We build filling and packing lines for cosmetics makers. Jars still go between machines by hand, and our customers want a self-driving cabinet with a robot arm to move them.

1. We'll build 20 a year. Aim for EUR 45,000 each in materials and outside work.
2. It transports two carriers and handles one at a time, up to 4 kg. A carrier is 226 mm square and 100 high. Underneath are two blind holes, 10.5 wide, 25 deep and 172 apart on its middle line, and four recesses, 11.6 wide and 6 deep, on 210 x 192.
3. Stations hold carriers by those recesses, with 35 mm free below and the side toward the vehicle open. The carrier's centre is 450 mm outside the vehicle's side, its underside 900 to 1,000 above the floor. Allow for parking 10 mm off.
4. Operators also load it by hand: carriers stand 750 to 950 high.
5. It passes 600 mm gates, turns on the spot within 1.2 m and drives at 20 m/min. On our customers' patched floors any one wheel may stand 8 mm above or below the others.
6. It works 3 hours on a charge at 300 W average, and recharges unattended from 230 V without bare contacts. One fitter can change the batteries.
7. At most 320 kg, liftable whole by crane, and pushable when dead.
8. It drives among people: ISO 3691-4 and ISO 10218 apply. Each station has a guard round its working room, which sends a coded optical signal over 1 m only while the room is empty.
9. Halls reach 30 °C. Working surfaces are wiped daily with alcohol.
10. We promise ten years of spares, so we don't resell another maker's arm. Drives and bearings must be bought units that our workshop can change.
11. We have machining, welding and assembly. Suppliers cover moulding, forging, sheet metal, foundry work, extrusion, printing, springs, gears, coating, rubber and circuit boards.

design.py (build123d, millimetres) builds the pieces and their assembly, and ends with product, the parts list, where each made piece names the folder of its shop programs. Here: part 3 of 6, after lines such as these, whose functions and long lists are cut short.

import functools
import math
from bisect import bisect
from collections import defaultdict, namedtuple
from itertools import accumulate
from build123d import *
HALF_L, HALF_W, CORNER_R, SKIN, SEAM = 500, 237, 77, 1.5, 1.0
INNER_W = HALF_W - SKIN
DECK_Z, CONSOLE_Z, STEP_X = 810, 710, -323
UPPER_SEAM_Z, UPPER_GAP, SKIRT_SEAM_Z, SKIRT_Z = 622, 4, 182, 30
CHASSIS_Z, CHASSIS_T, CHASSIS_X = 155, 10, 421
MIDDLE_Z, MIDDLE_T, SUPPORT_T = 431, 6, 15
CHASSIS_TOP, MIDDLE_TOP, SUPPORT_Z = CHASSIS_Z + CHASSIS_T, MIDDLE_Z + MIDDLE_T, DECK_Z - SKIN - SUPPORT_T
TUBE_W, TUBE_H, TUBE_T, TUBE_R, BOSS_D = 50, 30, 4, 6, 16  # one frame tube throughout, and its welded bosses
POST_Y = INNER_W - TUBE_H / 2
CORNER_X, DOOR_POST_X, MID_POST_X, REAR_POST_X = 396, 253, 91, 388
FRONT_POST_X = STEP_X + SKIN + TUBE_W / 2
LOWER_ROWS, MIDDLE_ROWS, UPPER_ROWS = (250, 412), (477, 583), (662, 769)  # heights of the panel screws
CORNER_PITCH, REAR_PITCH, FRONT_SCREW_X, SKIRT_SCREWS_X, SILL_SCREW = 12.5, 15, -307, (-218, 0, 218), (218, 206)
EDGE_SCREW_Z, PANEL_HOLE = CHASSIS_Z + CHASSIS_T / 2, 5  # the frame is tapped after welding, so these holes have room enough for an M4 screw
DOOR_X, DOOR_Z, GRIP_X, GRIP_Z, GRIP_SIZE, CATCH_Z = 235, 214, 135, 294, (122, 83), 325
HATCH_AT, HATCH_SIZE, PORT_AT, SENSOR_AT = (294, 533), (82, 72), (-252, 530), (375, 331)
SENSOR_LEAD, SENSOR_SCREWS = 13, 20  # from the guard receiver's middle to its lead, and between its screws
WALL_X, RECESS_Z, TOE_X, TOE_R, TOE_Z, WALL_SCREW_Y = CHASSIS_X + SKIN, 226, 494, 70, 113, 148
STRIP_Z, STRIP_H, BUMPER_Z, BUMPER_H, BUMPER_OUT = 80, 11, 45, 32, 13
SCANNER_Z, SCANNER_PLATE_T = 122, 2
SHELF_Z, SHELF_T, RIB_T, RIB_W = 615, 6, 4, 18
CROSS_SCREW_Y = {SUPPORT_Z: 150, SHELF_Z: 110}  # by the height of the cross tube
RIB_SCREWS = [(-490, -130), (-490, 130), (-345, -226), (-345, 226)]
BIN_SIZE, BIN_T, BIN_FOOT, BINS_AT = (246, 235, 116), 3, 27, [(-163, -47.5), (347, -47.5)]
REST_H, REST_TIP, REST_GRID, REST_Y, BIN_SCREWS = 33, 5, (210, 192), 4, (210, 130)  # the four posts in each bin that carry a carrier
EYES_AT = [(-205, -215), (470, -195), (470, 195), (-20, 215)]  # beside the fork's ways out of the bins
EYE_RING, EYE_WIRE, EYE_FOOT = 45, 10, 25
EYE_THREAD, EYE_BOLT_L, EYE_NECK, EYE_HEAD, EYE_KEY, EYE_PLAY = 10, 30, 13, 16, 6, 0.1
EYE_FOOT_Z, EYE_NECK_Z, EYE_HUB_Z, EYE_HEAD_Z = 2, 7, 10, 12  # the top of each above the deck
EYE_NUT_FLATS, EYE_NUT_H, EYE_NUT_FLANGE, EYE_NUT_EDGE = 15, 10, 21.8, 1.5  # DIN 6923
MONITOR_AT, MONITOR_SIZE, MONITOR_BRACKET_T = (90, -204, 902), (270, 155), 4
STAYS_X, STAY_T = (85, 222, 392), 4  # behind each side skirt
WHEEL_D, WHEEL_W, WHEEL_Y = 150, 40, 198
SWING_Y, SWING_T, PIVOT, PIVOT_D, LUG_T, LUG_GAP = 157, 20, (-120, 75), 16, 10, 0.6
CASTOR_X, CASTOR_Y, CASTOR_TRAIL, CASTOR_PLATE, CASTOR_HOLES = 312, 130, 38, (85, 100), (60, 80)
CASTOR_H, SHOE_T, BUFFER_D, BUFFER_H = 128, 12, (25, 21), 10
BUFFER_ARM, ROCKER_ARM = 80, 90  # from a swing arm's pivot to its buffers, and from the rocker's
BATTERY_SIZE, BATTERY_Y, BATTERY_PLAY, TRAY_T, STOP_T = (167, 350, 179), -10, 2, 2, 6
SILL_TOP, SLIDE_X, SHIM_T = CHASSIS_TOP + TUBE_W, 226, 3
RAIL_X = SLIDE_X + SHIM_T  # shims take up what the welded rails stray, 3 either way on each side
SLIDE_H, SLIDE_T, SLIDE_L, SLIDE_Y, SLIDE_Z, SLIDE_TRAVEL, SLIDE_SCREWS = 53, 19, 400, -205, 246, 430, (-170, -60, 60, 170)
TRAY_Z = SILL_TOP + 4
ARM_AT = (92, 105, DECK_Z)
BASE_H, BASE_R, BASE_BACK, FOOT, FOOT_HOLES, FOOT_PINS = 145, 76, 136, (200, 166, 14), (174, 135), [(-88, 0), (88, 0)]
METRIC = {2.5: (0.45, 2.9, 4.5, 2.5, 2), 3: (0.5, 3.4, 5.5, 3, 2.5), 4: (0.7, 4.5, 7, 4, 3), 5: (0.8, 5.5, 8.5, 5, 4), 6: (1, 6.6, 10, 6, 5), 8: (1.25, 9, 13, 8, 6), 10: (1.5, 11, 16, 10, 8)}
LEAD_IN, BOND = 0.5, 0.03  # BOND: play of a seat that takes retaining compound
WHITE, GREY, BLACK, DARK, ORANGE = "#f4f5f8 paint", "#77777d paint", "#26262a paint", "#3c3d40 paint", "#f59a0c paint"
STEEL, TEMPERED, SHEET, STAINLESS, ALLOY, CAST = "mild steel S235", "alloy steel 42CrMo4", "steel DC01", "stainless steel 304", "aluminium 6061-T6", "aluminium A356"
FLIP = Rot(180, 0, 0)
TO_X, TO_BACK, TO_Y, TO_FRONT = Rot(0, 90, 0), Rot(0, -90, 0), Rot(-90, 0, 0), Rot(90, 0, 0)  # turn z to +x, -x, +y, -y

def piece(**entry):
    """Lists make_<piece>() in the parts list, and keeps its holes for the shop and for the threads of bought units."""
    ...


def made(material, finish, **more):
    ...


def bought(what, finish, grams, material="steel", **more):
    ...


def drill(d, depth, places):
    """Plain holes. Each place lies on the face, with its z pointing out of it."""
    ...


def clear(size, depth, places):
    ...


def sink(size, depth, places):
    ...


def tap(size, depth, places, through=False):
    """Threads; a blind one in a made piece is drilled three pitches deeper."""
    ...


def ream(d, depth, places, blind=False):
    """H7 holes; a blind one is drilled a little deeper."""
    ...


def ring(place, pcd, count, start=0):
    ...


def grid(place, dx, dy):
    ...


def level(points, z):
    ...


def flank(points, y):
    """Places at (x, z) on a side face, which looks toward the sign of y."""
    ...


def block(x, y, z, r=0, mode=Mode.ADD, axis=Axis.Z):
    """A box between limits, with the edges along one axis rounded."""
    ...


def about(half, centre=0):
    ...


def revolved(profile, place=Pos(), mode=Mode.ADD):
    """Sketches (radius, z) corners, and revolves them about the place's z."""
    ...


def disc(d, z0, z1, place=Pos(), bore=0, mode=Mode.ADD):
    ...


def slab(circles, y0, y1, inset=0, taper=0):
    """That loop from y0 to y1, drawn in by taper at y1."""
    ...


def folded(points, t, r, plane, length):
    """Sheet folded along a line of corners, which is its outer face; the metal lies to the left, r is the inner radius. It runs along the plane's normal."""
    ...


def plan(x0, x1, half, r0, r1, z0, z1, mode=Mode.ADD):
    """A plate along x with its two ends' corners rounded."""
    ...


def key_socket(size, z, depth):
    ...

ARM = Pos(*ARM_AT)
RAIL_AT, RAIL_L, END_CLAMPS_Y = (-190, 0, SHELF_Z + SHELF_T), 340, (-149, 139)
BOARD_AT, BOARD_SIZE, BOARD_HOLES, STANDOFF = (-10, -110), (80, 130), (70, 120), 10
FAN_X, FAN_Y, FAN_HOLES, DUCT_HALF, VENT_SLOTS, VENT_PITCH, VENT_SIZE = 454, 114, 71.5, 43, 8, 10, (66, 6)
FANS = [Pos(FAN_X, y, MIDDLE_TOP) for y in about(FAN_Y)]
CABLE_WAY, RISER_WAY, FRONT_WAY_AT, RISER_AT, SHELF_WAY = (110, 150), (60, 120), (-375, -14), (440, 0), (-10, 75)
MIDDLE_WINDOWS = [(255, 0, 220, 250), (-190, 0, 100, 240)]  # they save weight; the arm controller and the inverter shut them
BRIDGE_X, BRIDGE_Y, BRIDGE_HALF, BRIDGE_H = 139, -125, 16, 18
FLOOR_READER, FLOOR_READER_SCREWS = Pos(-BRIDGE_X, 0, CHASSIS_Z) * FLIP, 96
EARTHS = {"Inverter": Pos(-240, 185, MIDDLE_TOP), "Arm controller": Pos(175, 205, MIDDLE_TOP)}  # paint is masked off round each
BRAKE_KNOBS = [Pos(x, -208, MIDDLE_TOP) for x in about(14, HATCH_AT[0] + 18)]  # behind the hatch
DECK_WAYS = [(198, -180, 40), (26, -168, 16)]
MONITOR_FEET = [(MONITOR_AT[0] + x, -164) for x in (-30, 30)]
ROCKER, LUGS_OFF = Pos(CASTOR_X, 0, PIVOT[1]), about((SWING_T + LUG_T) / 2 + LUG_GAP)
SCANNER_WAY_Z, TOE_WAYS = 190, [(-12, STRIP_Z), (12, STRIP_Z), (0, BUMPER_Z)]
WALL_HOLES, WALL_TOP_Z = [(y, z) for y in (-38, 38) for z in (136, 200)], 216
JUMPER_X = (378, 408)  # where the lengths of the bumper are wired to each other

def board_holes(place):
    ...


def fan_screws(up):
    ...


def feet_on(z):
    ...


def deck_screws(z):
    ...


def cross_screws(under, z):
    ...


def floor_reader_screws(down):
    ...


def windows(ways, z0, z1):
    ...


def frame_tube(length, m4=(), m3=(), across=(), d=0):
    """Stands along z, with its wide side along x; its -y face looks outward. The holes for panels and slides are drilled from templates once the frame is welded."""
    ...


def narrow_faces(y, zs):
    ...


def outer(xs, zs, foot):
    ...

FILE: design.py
@made(STEEL, DARK)
def make_middle_plate():
    """Its edge is the dark line round the body."""
    with BuildPart() as part:
        plan(-HALF_L, HALF_L, HALF_W, CORNER_R, CORNER_R, MIDDLE_Z, MIDDLE_TOP)
        windows([FRONT_WAY_AT + CABLE_WAY, RISER_AT + RISER_WAY, *MIDDLE_WINDOWS], MIDDLE_Z, MIDDLE_TOP)
        drill(76, MIDDLE_T, FANS)
        drill(16.5, MIDDLE_T, BRAKE_KNOBS)
        clear(4, MIDDLE_T, level(RIB_SCREWS, MIDDLE_TOP))
        tap(4, MIDDLE_T, feet_on(MIDDLE_TOP) + fan_screws(0) + list(EARTHS.values()), through=True)
        tap(3, MIDDLE_T, board_holes(Pos(*BOARD_AT, MIDDLE_TOP)), through=True)
    return part.part


@made(STEEL, DARK)
def make_corner_post():
    return frame_tube(MIDDLE_Z - CHASSIS_TOP, outer(about(CORNER_PITCH), LOWER_ROWS, CHASSIS_TOP) + narrow_faces(0, [WALL_TOP_Z - CHASSIS_TOP]))


@made(STEEL, DARK)
def make_door_post():
    catches = narrow_faces(CATCH_SLOTS[1] - TUBE_H / 2, about(CATCH_SLOTS[0], CATCH_Z - CHASSIS_TOP))
    return frame_tube(MIDDLE_Z - CHASSIS_TOP, outer([0], LOWER_ROWS, CHASSIS_TOP), catches)


@made(STEEL, DARK)
def make_front_post():
    x, rows = FRONT_SCREW_X - FRONT_POST_X, MIDDLE_ROWS + UPPER_ROWS
    wall = [Pos(-TUBE_W / 2, 0, z - MIDDLE_TOP) * TO_BACK for z in WALL_ROWS]
    return frame_tube(SUPPORT_Z - MIDDLE_TOP, outer([x], rows, MIDDLE_TOP) + flank([(x, z - MIDDLE_TOP) for z in rows], TUBE_H / 2) + wall)


@made(STEEL, DARK)
def make_middle_post():
    return frame_tube(SUPPORT_Z - MIDDLE_TOP, outer([0], UPPER_ROWS, MIDDLE_TOP))


@made(STEEL, DARK)
def make_rear_post():
    return frame_tube(SUPPORT_Z - MIDDLE_TOP, outer(about(REAR_PITCH), MIDDLE_ROWS + UPPER_ROWS, MIDDLE_TOP))


WALL_ROWS, CATCH_SLOTS = (728, 783), (17.5, 7.4)
SPAN, SILL_L = 2 * (INNER_W - TUBE_H), 2 * DOOR_POST_X - TUBE_W


@made(STEEL, DARK)
def make_cross_tube():
    """Two of its four holes take bosses; the free ones of an upper tube let a driver down to the shelf's screws."""
    return frame_tube(SPAN, across=outer([0], [y for half in CROSS_SCREW_Y.values() for y in about(half)], -SPAN / 2), d=BOSS_D + 0.25)


BOSS_PROFILE = [(0, 0), (BOSS_D / 2 - 2, 0), (BOSS_D / 2, -2), (BOSS_D / 2, -TUBE_H), (0, -TUBE_H)]  # the chamfer takes the weld


@made(STEEL, DARK)
def make_frame_boss():
    """Welded into a tube and dressed flush: it gives an M8 screw the thread that the tube's wall can't."""
    with BuildPart() as part:
        revolved(BOSS_PROFILE)
        tap(8, 18, [Pos()])
    return part.part


@made(SHEET, DARK)
def make_cable_bridge():
    """Welded on the chassis; it keeps the wheels' supply leads down, clear of the battery drawer."""
    top = CHASSIS_TOP + BRIDGE_H
    half = [(BRIDGE_HALF + 16, CHASSIS_TOP + 2), (BRIDGE_HALF, CHASSIS_TOP + 2), (BRIDGE_HALF, top)]
    with BuildPart() as part:
        folded(half + [(-y, z) for y, z in half[::-1]], 2, 2, Plane.YZ.offset(-10), 20)
    return part.part


@made(STEEL, DARK)
def make_sill():
    """Lies along x with its wide side upright; the receiver stands on the one at +y."""
    top = [Pos(TUBE_W / 2, 0, SILL_L / 2 + x) * TO_X for x in (-RECEIVER[0] / 2 - 8, RECEIVER[0] / 2 + 8)]
    return frame_tube(SILL_L, outer([SILL_SCREW[1] - SILL_TOP + TUBE_W / 2], about(SILL_SCREW[0]), -SILL_L / 2) + top)


RECEIVER = (340, 40, 140)


@made(STEEL, DARK)
def make_battery_rail():
    """Between two door posts, with its wide side upright; a drawer slide is screwed to it from outside."""
    return frame_tube(SPAN, across=outer([0], SLIDE_SCREWS, -SPAN / 2), d=METRIC[5][1])


@made(STEEL, DARK)
def make_socket_bracket():
    """Welded on a battery rail."""
    with BuildPart() as part:
        block((-RAIL_X - 10, -RAIL_X - 6), (DRAWER_PLUG_Y[1] - 10, DRAWER_SOCKET_END), (SLIDE_Z + TUBE_W / 2, DRAWER_PLUG_Z[1]), 1, axis=Axis.X)
        drill(6, 4, socket_screws(4))  # wide enough to set the socket to the plug
    return part.part


@made(STEEL, DARK)
def make_skirt_stay():
    """Welded under the chassis's edge; it takes a blow on the bumper off the skirt."""
    with BuildPart() as part:
        with BuildSketch(Plane.YZ):
            Polygon((-INNER_W, CHASSIS_Z), (-INNER_W, SKIRT_Z + 6), (10 - INNER_W, SKIRT_Z + 6), (45 - INNER_W, CHASSIS_Z), align=None)
        extrude(amount=STAY_T / 2, both=True)
    return part.part


@made(STEEL, DARK)
def make_pivot_lug():
    with BuildPart() as part:
        with BuildSketch(Plane.XZ):
            Polygon((-22, -18), (22, -18), (36, CHASSIS_Z - PIVOT[1]), (-36, CHASSIS_Z - PIVOT[1]), align=None)
            fillet(vertices().group_by(Axis.Y)[0], 14)
        extrude(amount=LUG_T / 2, both=True)
        ream(PIVOT_D + 0.1, LUG_T, flank([(0, 0)], -LUG_T / 2))
    return part.part


@made(ALLOY, "aluminium")
def make_support_plate():
    """Carries the loads of the arm and the lifting eyes into the cross tubes."""
    top = SUPPORT_Z + SUPPORT_T
    with BuildPart() as part:
        plan(STEP_X + SKIN, HALF_L - SKIN - 0.5, INNER_W - 0.5, 2, CORNER_R - SKIN - 0.5, SUPPORT_Z, top)
        for x, y, d in DECK_WAYS:
            drill(d + 10, SUPPORT_T, [Pos(x, y, top)])
        sink(8, SUPPORT_T, cross_screws(SUPPORT_Z, top))
        tap(8, SUPPORT_T, grid(Pos(*ARM_AT[:2], top), *FOOT_HOLES), through=True)
        clear(EYE_THREAD, SUPPORT_T, level(EYES_AT, top))
        ream(6 + BOND, SUPPORT_T, [Pos(*ARM_AT[:2], top) * place for place in level(FOOT_PINS, 0)])
        tap(4, 10, deck_screws(top))
    return part.part


@made(ALLOY, "aluminium")
def make_shelf():
    with BuildPart() as part:
        block((FRONT_POST_X - TUBE_W / 2 + 2, MID_POST_X + TUBE_W / 2), about(SPAN / 2 - 8), (SHELF_Z, SHELF_Z + SHELF_T), 5)
        windows([SHELF_WAY + CABLE_WAY], SHELF_Z, SHELF_Z + SHELF_T)
        clear(8, SHELF_T, cross_screws(SHELF_Z, SHELF_Z + SHELF_T))
        tap(4, SHELF_T, feet_on(SHELF_Z + SHELF_T) + rail_screws(0), through=True)
    return part.part


def rail_screws(up):
    return [Pos(*RAIL_AT) * Pos(0, y, up) for y in about(RAIL_L / 2 - 10)]


# ======== Running gear. Drawn for the +y side about the wheel's axis.
# The frame stands on three pivots, so that all six wheels carry on a floor that is 12 out of flat, or 9 while both rear castors swing inward. Each swing arm is a bogie with a drive wheel at one end
# and a front castor at the other; a rocker across the vehicle carries the two rear castors. Each drive wheel bears about 600 N, and each castor about 400.
# That takes the castors over a square step of 10 with a friction of 0.5; a higher sill needs a ramp.
AXLE_Z = WHEEL_D / 2
ARM_FACE = SWING_Y - SWING_T / 2
GEAR_SCREWS = ring(Pos(0, SWING_Y + SWING_T / 2, 0) * TO_Y, 72, 4, 45)
PIN_L, PIN_R = SWING_T + 2 * (LUG_GAP + LUG_T) + 0.2, PIVOT_D / 2 - 0.02
SHOE_TOP = CASTOR_H + SHOE_T


@made(STEEL, DARK)
def make_swing_arm():
    """Its nose carries the castor shoe; its hump and the shoe meet the buffers."""
    seat_z, top, hump = CASTOR_H - AXLE_Z, SHOE_TOP - AXLE_Z, PIVOT[0] + BUFFER_ARM
    nose = CASTOR_PLATE[0] / 2 + 14 - CASTOR_X
    with BuildPart() as part:
        with BuildSketch(Plane.XZ):
            Polygon((nose, seat_z), (nose, seat_z - 14), (PIVOT[0], -24), (-45, -24), (0, 0), (hump + 30, 30), (hump + 16, top), (hump - 16, top), (hump - 30, 26), (PIVOT[0] - 20, 26), (PIVOT[0] - 44, seat_z), align=None)
            Circle(47)
        extrude(amount=SWING_T / 2, both=True)
        drill(50.4, SWING_T, flank([(0, 0)], -SWING_T / 2))
        ream(PIVOT_D + 2, SWING_T, flank([(PIVOT[0], 0)], -SWING_T / 2))
        clear(6, SWING_T, [Pos(0, -SWING_Y, 0) * place for place in GEAR_SCREWS])
    return part.part


@made(STEEL, DARK)
def make_castor_shoe():
    with BuildPart() as part:
        long, wide = CASTOR_PLATE[0] / 2 + 2, CASTOR_PLATE[1] / 2 + 2
        block((-long, CASTOR_X + PIVOT[0] - 48), about(wide), (0, SHOE_T), 8)
        tap(8, SHOE_T, grid(FLIP, *CASTOR_HOLES), through=True)
    return part.part


@made(STEEL, DARK)
def make_rocker_web():
    """Welded under the rocker's plate, between the castors' sweeps."""
    top, nose = CASTOR_H - PIVOT[1], CASTOR_Y - CASTOR_PLATE[1] / 2 - 4
    with BuildPart() as part:
        with BuildSketch(Plane.YZ):
            Polygon((-nose, top), (-nose, top - 14), (-20, -22), (20, -22), (nose, top - 14), (nose, top), align=None)
        extrude(amount=SWING_T / 2, both=True)
        ream(PIVOT_D + 2, SWING_T, [Pos(-SWING_T / 2, 0, 0) * TO_BACK])
    return part.part


@made(STEEL, DARK)
def make_rocker_plate():
    """The pivot's lugs pass through its two windows, and so does a driver to the wheel drivers' screws."""
    with BuildPart() as part:
        block(about(CASTOR_PLATE[0] / 2 + 6), about(CASTOR_Y + CASTOR_PLATE[1] / 2 + 2), (0, SHOE_T), 8)
        for x in LUGS_OFF:
            block(about(LUG_T / 2 + 2, x), about(52), (0, SHOE_T), 3, Mode.SUBTRACT)
        tap(8, SHOE_T, [place for y in about(CASTOR_Y) for place in grid(Pos(0, y, 0) * FLIP, *CASTOR_HOLES)], through=True)
    return part.part


@bought("rubber buffer 25 x 10 with an M6 stud", "black rubber", 12, "rubber", threads=[{"male": True, "d": 6, "pitch": 1, "from": [0, 0, 0], "to": [0, 0, -18]}])
def make_buffer():
    with BuildPart() as part:
        revolved([(0, -18), (3, -18), (3, 0), (BUFFER_D[0] / 2, 0), (BUFFER_D[1] / 2, BUFFER_H), (0, BUFFER_H)])
    return part.part


@bought("wrapped composite bush 16 x 18 x 20", "tin-plated steel", 8, "mild steel strip with sintered bronze and PTFE lining")
def make_pivot_bush():
    """Sold oversize; it takes these sizes from its H7 bore."""
    with BuildPart() as part:
        r = PIVOT_D / 2
        revolved([(r + 0.2, 0), (r + 0.78, 0), (r + 1, 0.6), (r + 1, SWING_T - 0.6), (r + 0.78, SWING_T), (r + 0.2, SWING_T), (r, SWING_T - 0.2), (r, 0.2)])
        block(about(0.122), (-PIVOT_D, 0), (0, SWING_T), mode=Mode.SUBTRACT)  # its joint
    return part.part


PIN_PROFILE = [(0, 4), (11.5, 4), (12, 3.5), (12, 0), (PIN_R, 0), (PIN_R, 1 - PIN_L), (PIN_R - 1, -PIN_L), (0, -PIN_L)]


@made("steel C45", "bright steel")
def make_pivot_pin():
    with BuildPart() as part:
        revolved(PIN_PROFILE)
        tap(6, 12, [Pos(0, 0, -PIN_L) * FLIP])
    return part.part


@bought("mudguard washer M6, 6.4 x 24 x 2", "zinc steel", 7)
def make_large_washer():
    with BuildPart() as part:
        disc(24, 0, 2, bore=6.4)
    return part.part


GEARMOTOR = "right-angle servo gearmotor 24 V 200 W, planetary 40 to 1, 20 N m at its output, with encoder and spring brake, released by hand through a Bowden cable"
RELEASE_LUG = Pos(168, ARM_FACE - 62, 0) * TO_X  # takes the Bowden cable's end


@bought(GEARMOTOR, "black", 4150, "aluminium")
def make_wheel_gearmotor():
    with BuildPart() as part:
        block(about(36), (ARM_FACE - 84, ARM_FACE), about(36), 6, axis=Axis.Y)
        block((36, 138), about(30, ARM_FACE - 46), about(30), 8, axis=Axis.X)
        disc(54, 138, 160, Pos(0, ARM_FACE - 46, 0) * TO_X)  # brake and encoder
        disc(10, -8, 0, RELEASE_LUG)
        disc(50, ARM_FACE, ARM_FACE + SWING_T + 4, TO_Y)
        disc(25.4, ARM_FACE - 10, WHEEL_Y, TO_Y, mode=Mode.SUBTRACT)
        tap(6, 12, [Pos(0, -SWING_T, 0) * place for place in GEAR_SCREWS])
    return part.part


@bought(GEARMOTOR, "bright steel", 230)
def make_wheel_shaft():
    hub = about(WHEEL_W / 2, WHEEL_Y)
    with BuildPart() as part:
        disc(25, ARM_FACE - 9.7, hub[0], TO_Y)
        disc(20, hub[0], hub[1] - 6.5, TO_Y)
        block((7, 12.5), (hub[0] + 2, hub[1] - 9), about(3))  # parallel key 6 x 6
        tap(6, 14, [Pos(0, hub[1] - 6.5, 0) * TO_Y])
    return part.part


@bought("pull knob with twist lock, 20 stroke, for a 5 mm Bowden cable", "#b8322a plastic", 90, "PA6", threads=[{"male": True, "d": 16, "pitch": 1, "from": [0, 0, 0], "to": [0, 0, -14]}])
def make_brake_knob():
    """Pulled and turned, it holds one wheel's brake open without power, so that the vehicle can be pushed."""
    with BuildPart() as part:
        revolved([(0, -24), (4, -24), (4, -14), (8, -14), (8, 0), (11, 0), (11, 4), (7, 4), (7, 70), (4, 70), (4, 80), (12, 84), (12, 92), (9, 95), (0, 95)])
    return part.part


DRIVE_WHEEL, TREAD = "drive wheel 150 x 40, polyurethane on cast iron, keyed bore 20, 400 kg", 12


@bought(DRIVE_WHEEL, "#3a3a3c rubber", 250, "polyurethane")
def make_drive_tyre():
    with BuildPart() as part:
        disc(WHEEL_D, *about(WHEEL_W / 2, WHEEL_Y), TO_Y, WHEEL_D - 2 * TREAD)
        chamfer(part.edges().filter_by(GeomType.CIRCLE).group_by(SortBy.RADIUS)[-1], 3)
    return part.part


@bought(DRIVE_WHEEL, "#8a8c90 paint", 2000, "cast iron")
def make_drive_wheel():
    half, r = WHEEL_W / 2, WHEEL_D / 2
    with BuildPart() as part:
        revolved([(10.01, -half), (22, -half), (24, -7), (r - 22, -7), (r - 18, -half), (r - TREAD, -half), (r - TREAD, half), (r - 18, half), (r - 22, 7), (24, 7), (22, half - 6), (10.01, half - 6)], Pos(0, WHEEL_Y, 0) * TO_Y)
        block((0, 12.8), about(half, WHEEL_Y), about(3.01), mode=Mode.SUBTRACT)
    return part.part


CASTOR_D, CASTOR_W, CASTOR_RACE, CASTOR_SHEET = 100, 32, 10, 2.5  # wheel, swivel bearing's height, fork's sheet
CASTOR_AXLE = Pos(-CASTOR_TRAIL, 0, CASTOR_D / 2 - CASTOR_H) * TO_Y


def castor():
    """Lists the three parts of the bought swivel castor."""
    axle, race, sheet, half, r, crown = CASTOR_AXLE, CASTOR_RACE, CASTOR_SHEET, CASTOR_W / 2, CASTOR_D / 2, -3 - CASTOR_RACE

    def make_plate():
        with BuildPart() as part:
            block(about(CASTOR_PLATE[1] / 2), about(CASTOR_PLATE[0] / 2), (-3, 0), 7.5)
            rivet, balls = crown - sheet - 0.2, -3 - 0.45 * race
            revolved([(0, -3), (23, -3), (29.4, balls), (6, balls), (6, rivet), (9, rivet), (6, rivet - 3), (0, rivet - 3)])  # ball race and king pin
            disc(16, -1.5, 0, mode=Mode.SUBTRACT)
            clear(8, 3, grid(Rot(0, 0, 90), *CASTOR_HOLES))
        return part.part

    def make_fork():
        with BuildPart() as part:
            add(slab([(28, crown - 4, 4), (-28, crown - 4, 4), (-CASTOR_TRAIL, axle.position.Z, 13)], -22 - sheet, 22 + sheet))
            block(about(80), about(22), (crown - sheet, -120), mode=Mode.SUBTRACT)
            revolved([(0, crown), (32, crown), (29.4, crown + race / 2), (0, crown + race / 2)])
            disc(12.2, crown - sheet, 0, mode=Mode.SUBTRACT)
            disc(10, -30 - sheet, 30 + sheet, axle)
            for z in (-28.5 - sheet, 22 + sheet):
                disc(17, z, z + 6.5, axle)
        return part.part

    def make_wheel():
        side = [(5.1, 21.8), (11, 21.8), (11, 0.4 * half), (0.66 * r, 0.4 * half), (0.66 * r, half - 1), (0.76 * r, half), (r - 5, half), (r, half - 5)]
        with BuildPart() as part:
            revolved(side + [(a, -z) for a, z in side[::-1]], axle)
        return part.part
    what = f"swivel castor, top plate 100 x 85, {CASTOR_D} x {CASTOR_W} polyurethane, 150 kg"
    for part, make, finish, material, mass in zip(("plate", "fork", "wheel"), (make_plate, make_fork, make_wheel), ("zinc steel", "zinc steel", "grey"), ("zinc steel", "zinc steel", "rubber"), (295, 304, 198)):
        bought(what, finish, mass, material)(make, f"Castor {part}")


castor()


# ======== Battery drawer. Drawn out, it stands clear of the body and its plug has left the socket, so that the vehicle is dead.
CLAMP_Y, CLAMP_END, ROD_L = BATTERY_SIZE[1] / 2 + BATTERY_PLAY + 8, 191.5, 185  # from the batteries' middle
TRAY_HALF, TRAY_END, TRAY_TOP, TRAY_RIM = SLIDE_X - SLIDE_T, CLAMP_END + 2 * TRAY_T + 0.5, TRAY_Z + TRAY_T, SLIDE_Z + 26
CLAMP_RODS = [(0, y) for y in about(CLAMP_Y, BATTERY_Y)]
BATTERIES = [Pos(x, BATTERY_Y, TRAY_TOP) for x in about(BATTERY_SIZE[0] / 2 + 6)]
BATTERY_TOP, POLE_Y, BOOT = TRAY_TOP + BATTERY_SIZE[2] - 8, 150, 15
DRAWER_PLUG_X, DRAWER_PLUG_Y, DRAWER_PLUG_Z, DRAWER_SOCKET_END = (TRAY_T - TRAY_HALF, TRAY_T + 24 - TRAY_HALF), (110, 150), (280, 330), 195
PACK_FUSE = Pos(0, BATTERY_Y + POLE_Y, BATTERY_TOP + 4)


def tray_screws(way):
    return [Pos(way * (TRAY_HALF - TRAY_T), y - 5, SLIDE_Z) * Rot(0, -90 * way, 0) for y in SLIDE_SCREWS]


def handle_screws(inset):
    return [Pos(x, BATTERY_Y - TRAY_END + inset, SLIDE_Z + 8) * TO_Y for x in about(64)]


def plug_screws(outward):
    return [Pos(DRAWER_PLUG_X[0] - outward, sum(DRAWER_PLUG_Y) / 2, z) * TO_BACK for z in about(15, sum(DRAWER_PLUG_Z) / 2)]


def socket_screws(outward):
    return [Pos(-RAIL_X - 6 - outward, DRAWER_PLUG_Y[1] + 24, z) * TO_BACK for z in about(15, sum(DRAWER_PLUG_Z) / 2)]


@made(SHEET, DARK)
def make_battery_tray():
    """Four walls, and an ear for the plug."""
    bend, ends = 2 * TRAY_T, about(TRAY_END, BATTERY_Y)
    with BuildPart() as part:
        folded([(-TRAY_HALF, TRAY_RIM), (-TRAY_HALF, TRAY_Z), (TRAY_HALF, TRAY_Z), (TRAY_HALF, TRAY_RIM)], TRAY_T, TRAY_T, Plane.XZ.offset(bend - ends[1]), 2 * (TRAY_END - bend))
        folded([(ends[0], TRAY_RIM), (ends[0], TRAY_Z), (ends[1], TRAY_Z), (ends[1], TRAY_RIM)], TRAY_T, TRAY_T, Plane.YZ.offset(bend - TRAY_HALF), 2 * (TRAY_HALF - bend))
        block((-TRAY_HALF, TRAY_T - TRAY_HALF), (DRAWER_PLUG_Y[0] - 20, DRAWER_PLUG_Y[1] - 1), (SLIDE_Z + 10, DRAWER_PLUG_Z[1]), 4, axis=Axis.X)
        clear(5, TRAY_T, tray_screws(1) + tray_screws(-1) + handle_screws(TRAY_T))
        clear(4, TRAY_T, plug_screws(TRAY_T))
    return part.part


@made(STEEL, DARK)
def make_battery_stop():
    """Welded across each end of the tray; its fingers stand round the batteries' corners, and its middle takes a clamp rod."""
    end = BATTERY_SIZE[1] / 2 + BATTERY_PLAY
    with BuildPart() as part:
        block(about(TRAY_HALF - 14), (end - 30, CLAMP_END), (0, STOP_T), 2)
        for place in BATTERIES:
            block(about(BATTERY_SIZE[0] / 2 + BATTERY_PLAY, place.position.X), (0, end), (0, STOP_T), 2, Mode.SUBTRACT)
        tap(6, STOP_T, [Pos(0, CLAMP_Y, STOP_T)], through=True)
    return part.part


SLIDE = f"ball bearing drawer slide {SLIDE_H} x {SLIDE_T} x {SLIDE_L}, {SLIDE_TRAVEL} travel, 100 kg a pair, locks shut and open"


def slide_rail(web, flanges, half, end):
    """A channel along y; x runs from the fixed face toward the drawer."""
    block(web, (0, end), about(half))
    for z in (-half, half - 2.8):
        block(flanges, (0, end), (z, z + 2.8))


def slide_lugs(x, y):
    for z in about(12):
        block(x, (y, y + 4), about(3, z))


@bought(SLIDE, "zinc steel", 880)
def make_slide_outer_rail():
    with BuildPart() as part:
        slide_rail((0, 4), (0, 16), SLIDE_H / 2, SLIDE_L)
        for z in about(SLIDE_H / 2 - 2.5):
            block((14.1, 16), (0, SLIDE_L), about(2.5, z))
        block((0, 12), (SLIDE_L - 3, SLIDE_L), about(SLIDE_H / 2))
        slide_lugs((4, 5.8), 0)
        tap(5, 4, [Pos(0, y - SLIDE_Y, 0) * TO_BACK for y in SLIDE_SCREWS])
    return part.part


@bought(SLIDE, "zinc steel", 390)
def make_slide_middle_rail():
    with BuildPart() as part:
        slide_rail((6, 8), (6, 14), SLIDE_H / 2 - 2.9, SLIDE_L - 3)
        block((6, 14), (SLIDE_L - 6, SLIDE_L - 3), about(SLIDE_H / 2 - 2.9))
        for z in about(SLIDE_H / 2 - 7):
            block((8, 10.4), (0, SLIDE_L - 3), about(1.5, z))
            block((12.6, 14), (0, SLIDE_L - 3), about(1.5, z))
        slide_lugs((4.1, 6), 4 + SLIDE_TRAVEL / 2)
        slide_lugs((8, 12), 0)
    return part.part


@bought(SLIDE, "zinc steel", 600)
def make_slide_inner_rail():
    with BuildPart() as part:
        slide_rail((SLIDE_T - 4, SLIDE_T), (10.5, SLIDE_T), SLIDE_H / 2 - 8.6, SLIDE_L - 6)
        for z in about(SLIDE_H / 2 - 7.5):
            block((10.5, 12.5), (0, SLIDE_L - 6), about(1.5, z))
        slide_lugs((9, SLIDE_T - 4), 4 + SLIDE_TRAVEL / 2)
        block((SLIDE_T - 4, SLIDE_T), (-18, 0), about(7), 1.5, axis=Axis.X)  # the lock's release lever
        tap(5, 4, [Pos(SLIDE_T, y - 5 - SLIDE_Y, 0) * TO_X for y in SLIDE_SCREWS])
    return part.part


@bought("pack of slotted shims for M5, 20 x 20: 2 x 1, 0.5, 0.3 and 0.2 thick", "stainless steel", 8, "stainless steel")
def make_shim_pack():
    """One lies between rail and slide, and one under the screw's head. Leaves are moved from one to the other until the slides have 0.4 of play, so the screw's length holds."""
    with BuildPart() as part:
        block(about(10), about(10), (0, SHIM_T), 2)
        with BuildSketch():
            with Locations((10, 0)):
                SlotCenterToCenter(20, METRIC[5][1])
        extrude(amount=SHIM_T, mode=Mode.SUBTRACT)
    return part.part


@bought("bow handle, 128 centres, 27 high, M5", "black", 60, "aluminium")
def make_drawer_handle():
    with BuildPart() as part:
        front = BATTERY_Y - TRAY_END
        block(about(69), (front - 27, front + 20), about(5, SLIDE_Z + 8), 12)
        block(about(59), (front - 20, front + 30), about(5, SLIDE_Z + 8), 4, Mode.SUBTRACT)
        block(about(70), (front, front + 30), about(5, SLIDE_Z + 8), mode=Mode.SUBTRACT)
        tap(5, 10, handle_screws(0))
    return part.part


@bought("blind-mate drawer plug, two shrouded poles, 150 A", "#b8322a plastic", 110, "PC")
def make_drawer_plug():
    with BuildPart() as part:
        block(DRAWER_PLUG_X, DRAWER_PLUG_Y, DRAWER_PLUG_Z, 2, axis=Axis.Y)
        for z in about(12, sum(DRAWER_PLUG_Z) / 2):
            revolved([(0, 0), (8, 0), (8, 16), (6, 20), (0, 20)], Pos(sum(DRAWER_PLUG_X) / 2, DRAWER_PLUG_Y[1], z) * TO_Y)
        tap(4, 8, plug_screws(0))
    return part.part


@bought("blind-mate drawer socket, two floating poles, 150 A", "#b8322a plastic", 160, "PC")
def make_drawer_socket():
    with BuildPart() as part:
        block((-RAIL_X - 6, DRAWER_PLUG_X[1]), (DRAWER_PLUG_Y[1] + 1, DRAWER_SOCKET_END), DRAWER_PLUG_Z, 2, axis=Axis.Y)
        for z in about(12, sum(DRAWER_PLUG_Z) / 2):
            revolved([(0, 1), (10, 1), (8.2, 4), (8.2, 22), (0, 22)], Pos(sum(DRAWER_PLUG_X) / 2, DRAWER_PLUG_Y[1], z) * TO_Y, Mode.SUBTRACT)
        tap(4, 8, socket_screws(0))
    return part.part


@bought("battery terminal for 25 mm2, with captive M6 bolt and insulating cover", "black plastic", 35, "PA6", threads=[{"male": True, "d": 6, "pitch": 1, "from": [0, 0, 8], "to": [0, 0, 0]}])
def make_pole_terminal():
    with BuildPart() as part:
        block(about(BOOT), about(BOOT), (0, 20), 6)
        disc(18.4, 0, 8, bore=6, mode=Mode.SUBTRACT)
    return part.part


@bought("covered holder with a 100 A bolt-in fuse, 32 V", "black plastic", 70, "PA6")
def make_pack_fuse():
    with BuildPart() as part:
        block(about(30), about(13), (0, 20), 3)
        block(about(8), about(25), (0, 2), 3)
        clear(4, 2, [Pos(0, y, 2) for y in about(19)])
    return part.part


@bought("sealed lead-acid battery 12 V 80 Ah, 350 x 167 x 179", "#4a4c50 plastic", 24000, "ABS")
def make_battery():
    with BuildPart() as part:
        block(about(BATTERY_SIZE[0] / 2), about(BATTERY_SIZE[1] / 2), (0, BATTERY_SIZE[2] - 8), 6)
        for y in about(POLE_Y):
            disc(18, BATTERY_SIZE[2] - 8, BATTERY_SIZE[2], Pos(0, y, 0))
            tap(6, 11, [Pos(0, y, BATTERY_SIZE[2])])
    return part.part


@made(STEEL, "zinc steel")
def make_battery_clamp():
    with BuildPart() as part:
        block(about(30), about(CLAMP_END + 2, BATTERY_Y), (BATTERY_TOP, BATTERY_TOP + 4), 5)
        clear(6, 4, level(CLAMP_RODS, BATTERY_TOP + 4))
        tap(4, 4, [PACK_FUSE * Pos(0, y, 0) for y in about(19)], through=True)
    return part.part


@piece(bought=f"ROD M6x{ROD_L}")
def make_clamp_rod():
    with BuildPart() as part:
        disc(6, -ROD_L, 0)
    return part.part


# ======== Covers. Side panels are drawn on the -y side.
LOWER_Z, MIDDLE_BAND, UPPER_BAND = (SKIRT_SEAM_Z + SEAM / 2, MIDDLE_Z - SEAM / 2), (MIDDLE_TOP + SEAM / 2, UPPER_SEAM_Z - UPPER_GAP / 2), (UPPER_SEAM_Z + UPPER_GAP / 2, DECK_Z - SKIN - 0.5)
PANEL_Y, SOFFIT_TOP = (-HALF_W, -INNER_W), RECESS_Z + 1 + SKIN
LOWER_SCREWS = [(way * x, z) for way in (1, -1) for x in (CORNER_X - CORNER_PITCH, DOOR_POST_X) for z in LOWER_ROWS] + [(way * SILL_SCREW[0], SILL_SCREW[1]) for way in (1, -1)]
MIDDLE_SCREWS = [(x, z) for x in (FRONT_SCREW_X, REAR_POST_X - REAR_PITCH) for z in MIDDLE_ROWS]
UPPER_SCREWS_AT = [(x, z) for x in (FRONT_SCREW_X, MID_POST_X, REAR_POST_X - REAR_PITCH) for z in UPPER_ROWS]
SKIRT_SCREWS = [(x, EDGE_SCREW_Z) for x in SKIRT_SCREWS_X]
RECEIVER_SCREWS = [Pos(SENSOR_LEAD - SENSOR_AT[0], -INNER_W, z) * TO_Y for z in about(SENSOR_SCREWS / 2, SENSOR_AT[1])]


def panel(x, z, screws=(), openings=()):
    with BuildPart() as part:
        block(x, PANEL_Y, z, 1, axis=Axis.Y)
        for (x0, z0), (wide, high) in openings:
            block(about(wide / 2, x0), PANEL_Y, about(high / 2, z0), 2, Mode.SUBTRACT, Axis.Y)
        if screws:
            drill(PANEL_HOLE, SKIN, flank(screws, -HALF_W))
    return part.part


def end_cover(start, z, screws=(), front=HALF_L, r=CORNER_R):
    """A band round the +x end, from x = start on either side."""
    with BuildPart() as part:
        folded([(start, -HALF_W), (front, -HALF_W), (front, HALF_W), (start, HALF_W)], SKIN, r - SKIN, Plane.XY.offset(z[0]), z[1] - z[0])
        if screws:
            drill(PANEL_HOLE, SKIN, flank(screws, -HALF_W) + flank(screws, HALF_W))
    return part.part


@made(SHEET, WHITE)
def make_lower_panel():
    return panel(about(CORNER_X - SEAM / 2), LOWER_Z, LOWER_SCREWS, [((0, DOOR_Z + 150), (2 * (DOOR_X + SEAM), 300))])


@made(SHEET, WHITE)
def make_battery_door():
    """It stands with its lip on the sill, between the posts; the magnets only draw it shut."""
    lip = SILL_L / 2 - 2
    with BuildPart() as part:
        folded([(-HALF_W, LOWER_Z[1]), (-HALF_W, SILL_TOP), (14 - HALF_W, SILL_TOP)], SKIN, SKIN, Plane.YZ.offset(-lip), 2 * lip)
        block(about(DOOR_X), PANEL_Y, (SILL_TOP + 2 * SKIN + 1, LOWER_Z[1]), 1, axis=Axis.Y)
        for x in about(GRIP_X):
            block(about(GRIP_SIZE[0] / 2 - 5, x), PANEL_Y, about(GRIP_SIZE[1] / 2 - 5, GRIP_Z), 2, Mode.SUBTRACT, Axis.Y)
    return part.part


@made(SHEET, WHITE)
def make_charging_panel():
    openings = [((0, SILL_TOP + RECEIVER[2] / 2 + 12), (RECEIVER[0] - 18, RECEIVER[2] - 34)), ((SENSOR_LEAD - SENSOR_AT[0], SENSOR_AT[1]), (8, 8))]
    with BuildPart() as part:
        add(panel(about(CORNER_X - SEAM / 2), LOWER_Z, LOWER_SCREWS, openings))
        clear(3, SKIN, RECEIVER_SCREWS)
    return part.part


@made(SHEET, WHITE)
def make_hatch_panel():
    return panel((STEP_X, REAR_POST_X - SEAM / 2), MIDDLE_BAND, MIDDLE_SCREWS, [(HATCH_AT, [s + 2 * SEAM for s in HATCH_SIZE]), (PORT_AT, (32, 18))])


@made(SHEET, WHITE)
def make_middle_panel():
    return panel((STEP_X, REAR_POST_X - SEAM / 2), MIDDLE_BAND, MIDDLE_SCREWS)


@made(SHEET, WHITE)
def make_upper_panel():
    return panel((STEP_X, REAR_POST_X - SEAM / 2), UPPER_BAND, UPPER_SCREWS_AT)


@made(SHEET, WHITE)
def make_hatch():
    """Held at half height: a push on its top edge tilts the bottom edge out. It hangs on a cord when it is open."""
    return panel(about(HATCH_SIZE[0] / 2, HATCH_AT[0]), about(HATCH_SIZE[1] / 2, HATCH_AT[1]))


@made(SHEET, WHITE)
def make_side_skirt():
    half = CORNER_X - SEAM / 2
    with BuildPart() as part:
        folded([(-HALF_W, SKIRT_SEAM_Z - SEAM / 2), (-HALF_W, SKIRT_Z), (12 - HALF_W, SKIRT_Z)], SKIN, SKIN, Plane.YZ.offset(-half), 2 * half)
        drill(PANEL_HOLE, SKIN, flank(SKIRT_SCREWS, -HALF_W))
        drill(8, SKIN, flank([(x, BUMPER_Z) for x in about(JUMPER_X[0])], -HALF_W))
    return part.part


LOWER_END_SCREWS = [(CORNER_X + CORNER_PITCH, z) for z in LOWER_ROWS]


@made(SHEET, WHITE)
def make_lower_end_cover():
    return end_cover(CORNER_X + SEAM / 2, (RECESS_Z + SEAM / 2, LOWER_Z[1]), LOWER_END_SCREWS)


@made(SHEET, WHITE)
def make_middle_end_cover():
    return end_cover(REAR_POST_X + SEAM / 2, MIDDLE_BAND, [(REAR_POST_X + REAR_PITCH, z) for z in MIDDLE_ROWS])


@made(SHEET, WHITE)
def make_upper_end_cover():
    return end_cover(REAR_POST_X + SEAM / 2, UPPER_BAND, [(REAR_POST_X + REAR_PITCH, z) for z in UPPER_ROWS])


@made(SHEET, WHITE)
def make_console_cover():
    return end_cover(SEAM - STEP_X + SKIN, (MIDDLE_TOP, CONSOLE_Z - SKIN))

@made(STEEL, WHITE)
def make_console_rib():
    """Welded into the top and the bottom of the console's cover."""
    start = SEAM - STEP_X + SKIN
    with BuildPart() as part:
        folded([(start, -INNER_W), (HALF_L - SKIN, -INNER_W), (HALF_L - SKIN, INNER_W), (start, INNER_W)], RIB_W, CORNER_R - SKIN - RIB_W, Plane.XY, RIB_T)
        tap(4, RIB_T, level([(-x, y) for x, y in RIB_SCREWS], RIB_T), through=True)
    return part.part


@made(SHEET, WHITE)
def make_recess_wall():
    start = CORNER_X + SEAM / 2
    with BuildPart() as part:
        folded([(start, -HALF_W), (WALL_X, -HALF_W), (WALL_X, HALF_W), (start, HALF_W)], SKIN, SKIN, Plane.XY.offset(SKIRT_Z), RECESS_Z - SEAM / 2 - SKIRT_Z)
        clear(5, SKIN, [Pos(WALL_X, y, EDGE_SCREW_Z) * TO_X for y in about(WALL_SCREW_Y)])
        clear(4, SKIN, [Pos(WALL_X, y, z) * TO_X for y, z in WALL_HOLES])
        drill(PANEL_HOLE, SKIN, [Pos(WALL_X, y, WALL_TOP_Z) * TO_X for y in about(POST_Y)])
        drill(8, SKIN, [place for y in about(HALF_W) for place in flank([(JUMPER_X[1], BUMPER_Z)], y)])
        drill(16, SKIN, [Pos(WALL_X, 0, z) * TO_X for z in (SCANNER_WAY_Z, STRIP_Z, BUMPER_Z)])  # cables
    return part.part


@made(SHEET, WHITE)
def make_toe_band():
    with BuildPart() as part:
        add(end_cover(WALL_X - 0.4, (SKIRT_Z, TOE_Z - SKIN), front=TOE_X, r=TOE_R))
        drill(6, SKIN, [Pos(TOE_X, y, z) * TO_X for y, z in TOE_WAYS + [(0, STRIP_Z)]])  # the last is the dot between the light strips
    return part.part


@made(SHEET, WHITE)
def make_toe_lid():
    with BuildPart() as part:
        plan(WALL_X, TOE_X, HALF_W - 0.01, 0, TOE_R, TOE_Z - SKIN, TOE_Z)
    return part.part


@made(SHEET, WHITE)
def make_soffit():
    """Shuts the lower end cover from below. Its slots, let the cooling air in at the front and out at the rear."""
    z = (SOFFIT_TOP - SKIN, SOFFIT_TOP)
    with BuildPart() as part:
        plan(WALL_X - 0.5, HALF_L - SKIN, INNER_W, 0, CORNER_R - SKIN, *z)
        for y in about(FAN_Y):
            block((FAN_X - DUCT_HALF, FAN_X), about(DUCT_HALF, y), z, 2 * SKIN)
        with BuildSketch(Plane.XY.offset(z[0])):
            with Locations(*((FAN_X + 5, y) for y in about(FAN_Y))), GridLocations(0, VENT_PITCH, 1, VENT_SLOTS):
                SlotOverall(*VENT_SIZE)
        extrude(amount=SKIN, mode=Mode.SUBTRACT)
    return part.part


@made(SHEET, WHITE)
def make_air_duct():
    """Welded into the rear lower end cover, which is its fourth wall; it leads from a fan down to the soffit's slots."""
    wall = HALF_L - SKIN - FAN_X
    with BuildPart() as part:
        folded([(wall, DUCT_HALF), (-DUCT_HALF, DUCT_HALF), (-DUCT_HALF, -DUCT_HALF), (wall, -DUCT_HALF)], SKIN, SKIN, Plane.XY, LOWER_Z[1] - SOFFIT_TOP)
    return part.part


@made(STEEL, BLACK)
def make_scanner_plate():
    with BuildPart() as part:
        block((WALL_X, WALL_X + SCANNER_PLATE_T), about(56), (SCANNER_Z - 4, RECESS_Z - 2), 4, axis=Axis.X)
        clear(4, SCANNER_PLATE_T, [Pos(WALL_X + SCANNER_PLATE_T, y, z) * TO_X for y, z in WALL_HOLES])
        drill(14, SCANNER_PLATE_T, [Pos(WALL_X + SCANNER_PLATE_T, 0, SCANNER_WAY_Z) * TO_X])
    return part.part


SCANNER, SCANNER_X, SCANNER_EYE, WINDOW_Z = "safety laser scanner 24 V 4 W, 190 degrees", WALL_X + SCANNER_PLATE_T, 463, (172, 204)


@bought(SCANNER, "#d9b21c plastic", 700, "aluminium")
def make_scanner():
    with BuildPart() as part:
        plan(SCANNER_X, TOE_X, 48, 0, 10, SCANNER_Z, WINDOW_Z[0])
        block((SCANNER_X, SCANNER_X + 9), about(48), (WINDOW_Z[0], WINDOW_Z[1] + 12))
        disc(60, WINDOW_Z[1], WINDOW_Z[1] + 12, Pos(SCANNER_EYE, 0, 0))
        block((TOE_X - 2, TOE_X), about(27), (SCANNER_Z + 4, SCANNER_Z + 38), mode=Mode.SUBTRACT)
        tap(4, 7, [Pos(SCANNER_X, y, z) * TO_BACK for y, z in WALL_HOLES])
    return part.part


@bought(SCANNER, "#1c1a1a plastic", 60, "PC")
def make_scanner_window():
    with BuildPart() as part:
        revolved([(0, WINDOW_Z[0]), (23, WINDOW_Z[0]), (29, WINDOW_Z[1]), (0, WINDOW_Z[1])], Pos(SCANNER_EYE, 0, 0))
    return part.part


@bought(SCANNER, "#2c2c30 plastic", 10, "PC")
def make_scanner_display():
    with BuildPart() as part:
        block((TOE_X - 2, TOE_X), about(27), (SCANNER_Z + 4, SCANNER_Z + 38))
    return part.part


@bought("flexible LED light strip, amber, 24 V 2 W, self-adhesive", "#f2b632 plastic", 20, "silicone")
def make_light_strip():
    with BuildPart() as part:
        folded([(TOE_X + 2, 6), (TOE_X + 2, HALF_W + 2), (WALL_X - 4, HALF_W + 2)], 2, TOE_R, Plane.XY.offset(-STRIP_H / 2), STRIP_H)
    return part.part


def bumper(x, y):
    """One length of the loop, which stays on its own skirt when that is taken off."""
    with BuildPart() as part:
        plan(-TOE_X - BUMPER_OUT, TOE_X + BUMPER_OUT, HALF_W + BUMPER_OUT, TOE_R + BUMPER_OUT, TOE_R + BUMPER_OUT, *about(BUMPER_H / 2, BUMPER_Z))
        fillet(part.edges().filter_by(Plane.XY), BUMPER_OUT - 3)
        plan(-TOE_X, TOE_X, HALF_W, TOE_R, TOE_R, 0, TOE_Z, Mode.SUBTRACT)
        block(x, y, (0, TOE_Z), mode=Mode.INTERSECT)
    return part.part


@bought("rubber safety edge 32 x 13 on its adhesive rail, four wires, 30 N, straight", "#2b2b2d rubber", 410, "rubber")
def make_side_bumper():
    return bumper(about(CORNER_X - SEAM / 2), (-2 * HALF_W, 0))


@bought("rubber safety edge 32 x 13 on its adhesive rail, four wires, 30 N, bent to order", "#2b2b2d rubber", 340, "rubber")
def make_end_bumper():
    return bumper((CORNER_X + SEAM / 2, 2 * HALF_L), about(2 * HALF_W))


@bought("recessed grip 122 x 83, self-adhesive flange", "#9a9892 plastic", 60, "ABS")
def make_door_grip():
    wide, high = GRIP_SIZE[0] / 2, GRIP_SIZE[1] / 2
    with BuildPart() as part:
        block(about(wide), (-1.5, 0), about(high), 3, axis=Axis.Y)
        block(about(wide - 5.2), (0, 26), about(high - 5.2), 2.5, axis=Axis.Y)
        scoop = Wire.make_polygon([(8 - wide, y, z) for y, z in ((-1.5, 8 - high), (24, 4), (24, high - 8), (2, high - 8), (2, high - 20), (-1.5, high - 20))])
        add(Solid.extrude(Face(scoop), (2 * wide - 16, 0, 0)), mode=Mode.SUBTRACT)
    return part.part


HATCH_MAGNET = Pos(9, 0, 0) * TO_Y
HATCH_CORD = [Pos(HATCH_AT[0] + x, -INNER_W, HATCH_AT[1] + z) * TO_Y for x, z in ((0, -20), (-55, -55))]
DOOR_CATCH, HATCH_CATCH = "magnet catch 46 x 14, 40 N", "flat holder for a 6 mm disc, self-adhesive"


@bought(DOOR_CATCH, "#e8e8e8 plastic", 3.3, "ABS")
def make_door_catch():
    with BuildPart() as part:
        with BuildSketch():
            with Locations((0, CATCH_SLOTS[1])):
                RectangleRounded(46, 13.2, 2)
                with GridLocations(2 * CATCH_SLOTS[0], 1, 2, 1):
                    SlotOverall(6, 3.5, rotation=90, mode=Mode.SUBTRACT)
        extrude(amount=3)
        block(about(12), (0.8, 14), (3, 13))
        add(make_door_magnet(), mode=Mode.SUBTRACT)
    return part.part


@bought(DOOR_CATCH, "zinc steel", 11.1, "ferrite magnet between mild steel poles")
def make_door_magnet():
    with BuildPart() as part:
        block(about(10), (0, 9), (2, 11))
        block(about(10.8), (9, 11.8), (2, 11))
    return part.part


@bought(HATCH_CATCH, "#e8e8e8 plastic", 4, "PA6")
def make_hatch_catch():
    with BuildPart() as part:
        block(about(16), (0, 6), about(12), 2, axis=Axis.Y)
        disc(6.05, 0, 3, HATCH_MAGNET, mode=Mode.SUBTRACT)
    return part.part


@piece(bought="MAGNET 6x3")
def make_hatch_magnet():
    with BuildPart() as part:
        disc(6, 0, 3)
    return part.part


@bought("panel socket for the manual charger, 24 V 25 A, with two snap arms", "#26262a plastic", 30, "PA6")
def make_service_socket():
    with BuildPart() as part:
        block(about(22), (-2, 0), about(14), 2, axis=Axis.Y)
        block(about(15.8), (0, 24), about(8.8), 2, axis=Axis.Y)
        for way in (1, -1):
            block((13.4 * way, 16 * way), (0, 20), about(4.6), mode=Mode.SUBTRACT)
            arm = Wire.make_polygon([(x * way, y, -4) for x, y in ((14.7, 21), (14.7, 0.4), (15.8, 0.4), (15.8, SKIN + 0.1), (16.6, SKIN + 0.1), (15.8, 7), (15.8, 21))])
            add(Solid.extrude(Face(arm), (0, 0, 8)))
        block(about(12), (-2, 8), about(6), 1, Mode.SUBTRACT, Axis.Y)
    return part.part


@bought("coded optical safety receiver 24 V, two safe outputs, PL d, range 1 m", "#26262a plastic", 30, "ABS")
def make_guard_receiver():
    """Sees the sender of a station's guard only while the vehicle stands at that station."""
    with BuildPart() as part:
        block(about(20), (0, 6), about(15), 2, axis=Axis.Y)
        tap(3, 5, flank([(-SENSOR_LEAD, z) for z in about(SENSOR_SCREWS / 2)], -1e-9))
    return part.part


@bought("camera reader for position codes on the floor, 24 V 3 W, 0.2 mm and 0.1 degree", "#2f5d50 plastic", 200, "ABS")
def make_floor_reader():
    """At a station it reads how far the vehicle stands off its place."""
    with BuildPart() as part:
        block(about(25), about(35), (0, 50), 5)
        block(about(12), about(FLOOR_READER_SCREWS / 2 + 7), (0, 3), 4)
        disc(36, 49, 50, mode=Mode.SUBTRACT)  # window
        clear(4, 3, [FLOOR_READER.inverse() * place for place in floor_reader_screws(3)])
    return part.part


# ======== Deck and console
@made(STAINLESS, "polished stainless steel")
def make_deck_skin():
    with BuildPart() as part:
        plan(STEP_X, HALF_L, HALF_W, 1, CORNER_R, DECK_Z - SKIN, DECK_Z)
        for x, y, d in DECK_WAYS:
            drill(d, SKIN, [Pos(x, y, DECK_Z)])
        clear(8, SKIN, grid(ARM, *FOOT_HOLES))
        clear(EYE_THREAD, SKIN, level(EYES_AT, DECK_Z))
        clear(6, SKIN, [ARM * place for place in level(FOOT_PINS, 0)])
        clear(4, SKIN, deck_screws(DECK_Z))
    return part.part


SWIVEL_EYE = f"swivel lifting eye M{EYE_THREAD}x{EYE_BOLT_L} with captive bolt and key, EN 1677-1, 400 kg in any direction"


def eye_thread(male, end):
    return [{"male": male, "d": EYE_THREAD, "pitch": METRIC[EYE_THREAD][0], "from": [0, 0, 0], "to": [0, 0, end]}]


@bought(SWIVEL_EYE, "zinc steel", 70, "forged alloy steel")
def make_lifting_eye():
    """Turns on its bolt into the line of its sling. For a four-leg sling with shorteners, its hook over the centre of mass and 1.5 m above the deck; the arm is parked between the legs."""
    foot, head = EYE_FOOT / 2, EYE_HEAD / 2
    with BuildPart() as part:
        revolved([(0, 0), (foot, 0), (foot, EYE_NECK_Z), (head + 1, EYE_HUB_Z), (0, EYE_HUB_Z)])
        with Locations(Pos(0, 0, EYE_RING / 2) * TO_Y):
            Torus((EYE_RING - EYE_WIRE) / 2, EYE_WIRE / 2)
        disc(EYE_RING, -1, EYE_FOOT_Z + EYE_PLAY, mode=Mode.SUBTRACT)
        disc(EYE_NECK + 2 * EYE_PLAY, 0, EYE_NECK_Z, mode=Mode.SUBTRACT)
        disc(EYE_HEAD + 2 * EYE_PLAY, EYE_NECK_Z - EYE_PLAY, EYE_RING / 2, mode=Mode.SUBTRACT)
    return part.part


@bought(SWIVEL_EYE, "zinc steel", 38, "alloy steel", threads=eye_thread(True, -EYE_BOLT_L))
def make_lifting_eye_bolt():
    """Its collar is clamped on the deck, and leaves the ring free to turn."""
    with BuildPart() as part:
        disc(EYE_THREAD, -EYE_BOLT_L, 0)
        chamfer(part.edges().sort_by(Axis.Z)[0], 2 * LEAD_IN)
        disc(EYE_FOOT, 0, EYE_FOOT_Z)
        disc(EYE_NECK, EYE_FOOT_Z, EYE_NECK_Z)
        disc(EYE_HEAD, EYE_NECK_Z, EYE_HEAD_Z)
        key_socket(EYE_KEY, EYE_HEAD_Z, EYE_HEAD_Z - EYE_NECK_Z - 1)
    return part.part


@bought(f"flange nut M{EYE_THREAD}, smooth, class 8, zinc plated, DIN 6923", "zinc steel", 13, "steel, class 8", threads=eye_thread(False, EYE_NUT_H))
def make_lifting_eye_nut():
    """Under the support plate, with thread lock, tightened to 25 N m while the eye's key holds the bolt."""
    with BuildPart() as part:
        with BuildSketch():
            RegularPolygon(EYE_NUT_FLATS / 2, 6, major_radius=False)
        extrude(amount=EYE_NUT_H)
        revolved([(0, 0), (EYE_NUT_FLANGE / 2, 0), (EYE_NUT_FLANGE / 2, EYE_NUT_EDGE), (0, EYE_NUT_H)])
        disc(EYE_THREAD, 0, EYE_NUT_H, mode=Mode.SUBTRACT)
    return part.part


@made("aluminium 5052-H32", ORANGE)
def make_bin():
    """Three walls on their feet, open toward +y, where the fork comes in."""
    (long, wide, high), r = BIN_SIZE, 4
    bend = BIN_T + r
    with BuildPart() as part:
        folded([(-long / 2, high), (-long / 2, 0), (long / 2, 0), (long / 2, high)], BIN_T, r, Plane.XZ.offset(-wide / 2), wide - bend)
        folded([(-wide / 2, high), (-wide / 2, 0), (0, 0)], BIN_T, r, Plane.YZ.offset(bend - long / 2), long - 2 * bend)
        block(about(long / 2), (-wide / 2, BIN_T - wide / 2), (bend + 10, high))
        block(about(long / 2 - BIN_FOOT), (BIN_FOOT - wide / 2, wide), (0, BIN_T), 8, Mode.SUBTRACT)
        clear(4, BIN_T, grid(Pos(0, REST_Y, BIN_T), *BIN_SCREWS))
        sink(3, BIN_T, grid(Pos(0, REST_Y, 0) * FLIP, *REST_GRID))
    return part.part


@bought("12 inch monitor 24 V 10 W, VESA 75", "#3a3a3c plastic", 1300, "ABS")
def make_monitor():
    wide, high = MONITOR_SIZE[0] / 2, MONITOR_SIZE[1] / 2
    with BuildPart() as part:
        block(about(wide), (0, 9), about(high), 3, axis=Axis.Y)
        block(about(95), (9, 16), (-62, 46), 6, axis=Axis.Y)
        block(about(wide - 6), (0, 0.4), (9 - high, high - 6), mode=Mode.SUBTRACT)
        block(about(95), (7, 9), about(3, 58), 2, Mode.SUBTRACT, Axis.Y)  # vent slot
        tap(4, 7, grid(Pos(0, 16, -10) * TO_Y, 75, 75))
    return part.part


MONITOR_SCREWS = grid(Pos(*MONITOR_AT) * Pos(0, 16 + MONITOR_BRACKET_T, -10) * TO_Y, 75, 75)


@made(STEEL, BLACK)
def make_monitor_bracket():
    back, t = MONITOR_AT[1] + 16, MONITOR_BRACKET_T
    with BuildPart() as part:
        folded([(back, MONITOR_AT[2] + 38), (back, DECK_Z), (back + 40, DECK_Z)], t, t, Plane.YZ.offset(MONITOR_AT[0] - 46), 92)
        clear(4, t, MONITOR_SCREWS + level(MONITOR_FEET, DECK_Z + t))
    return part.part
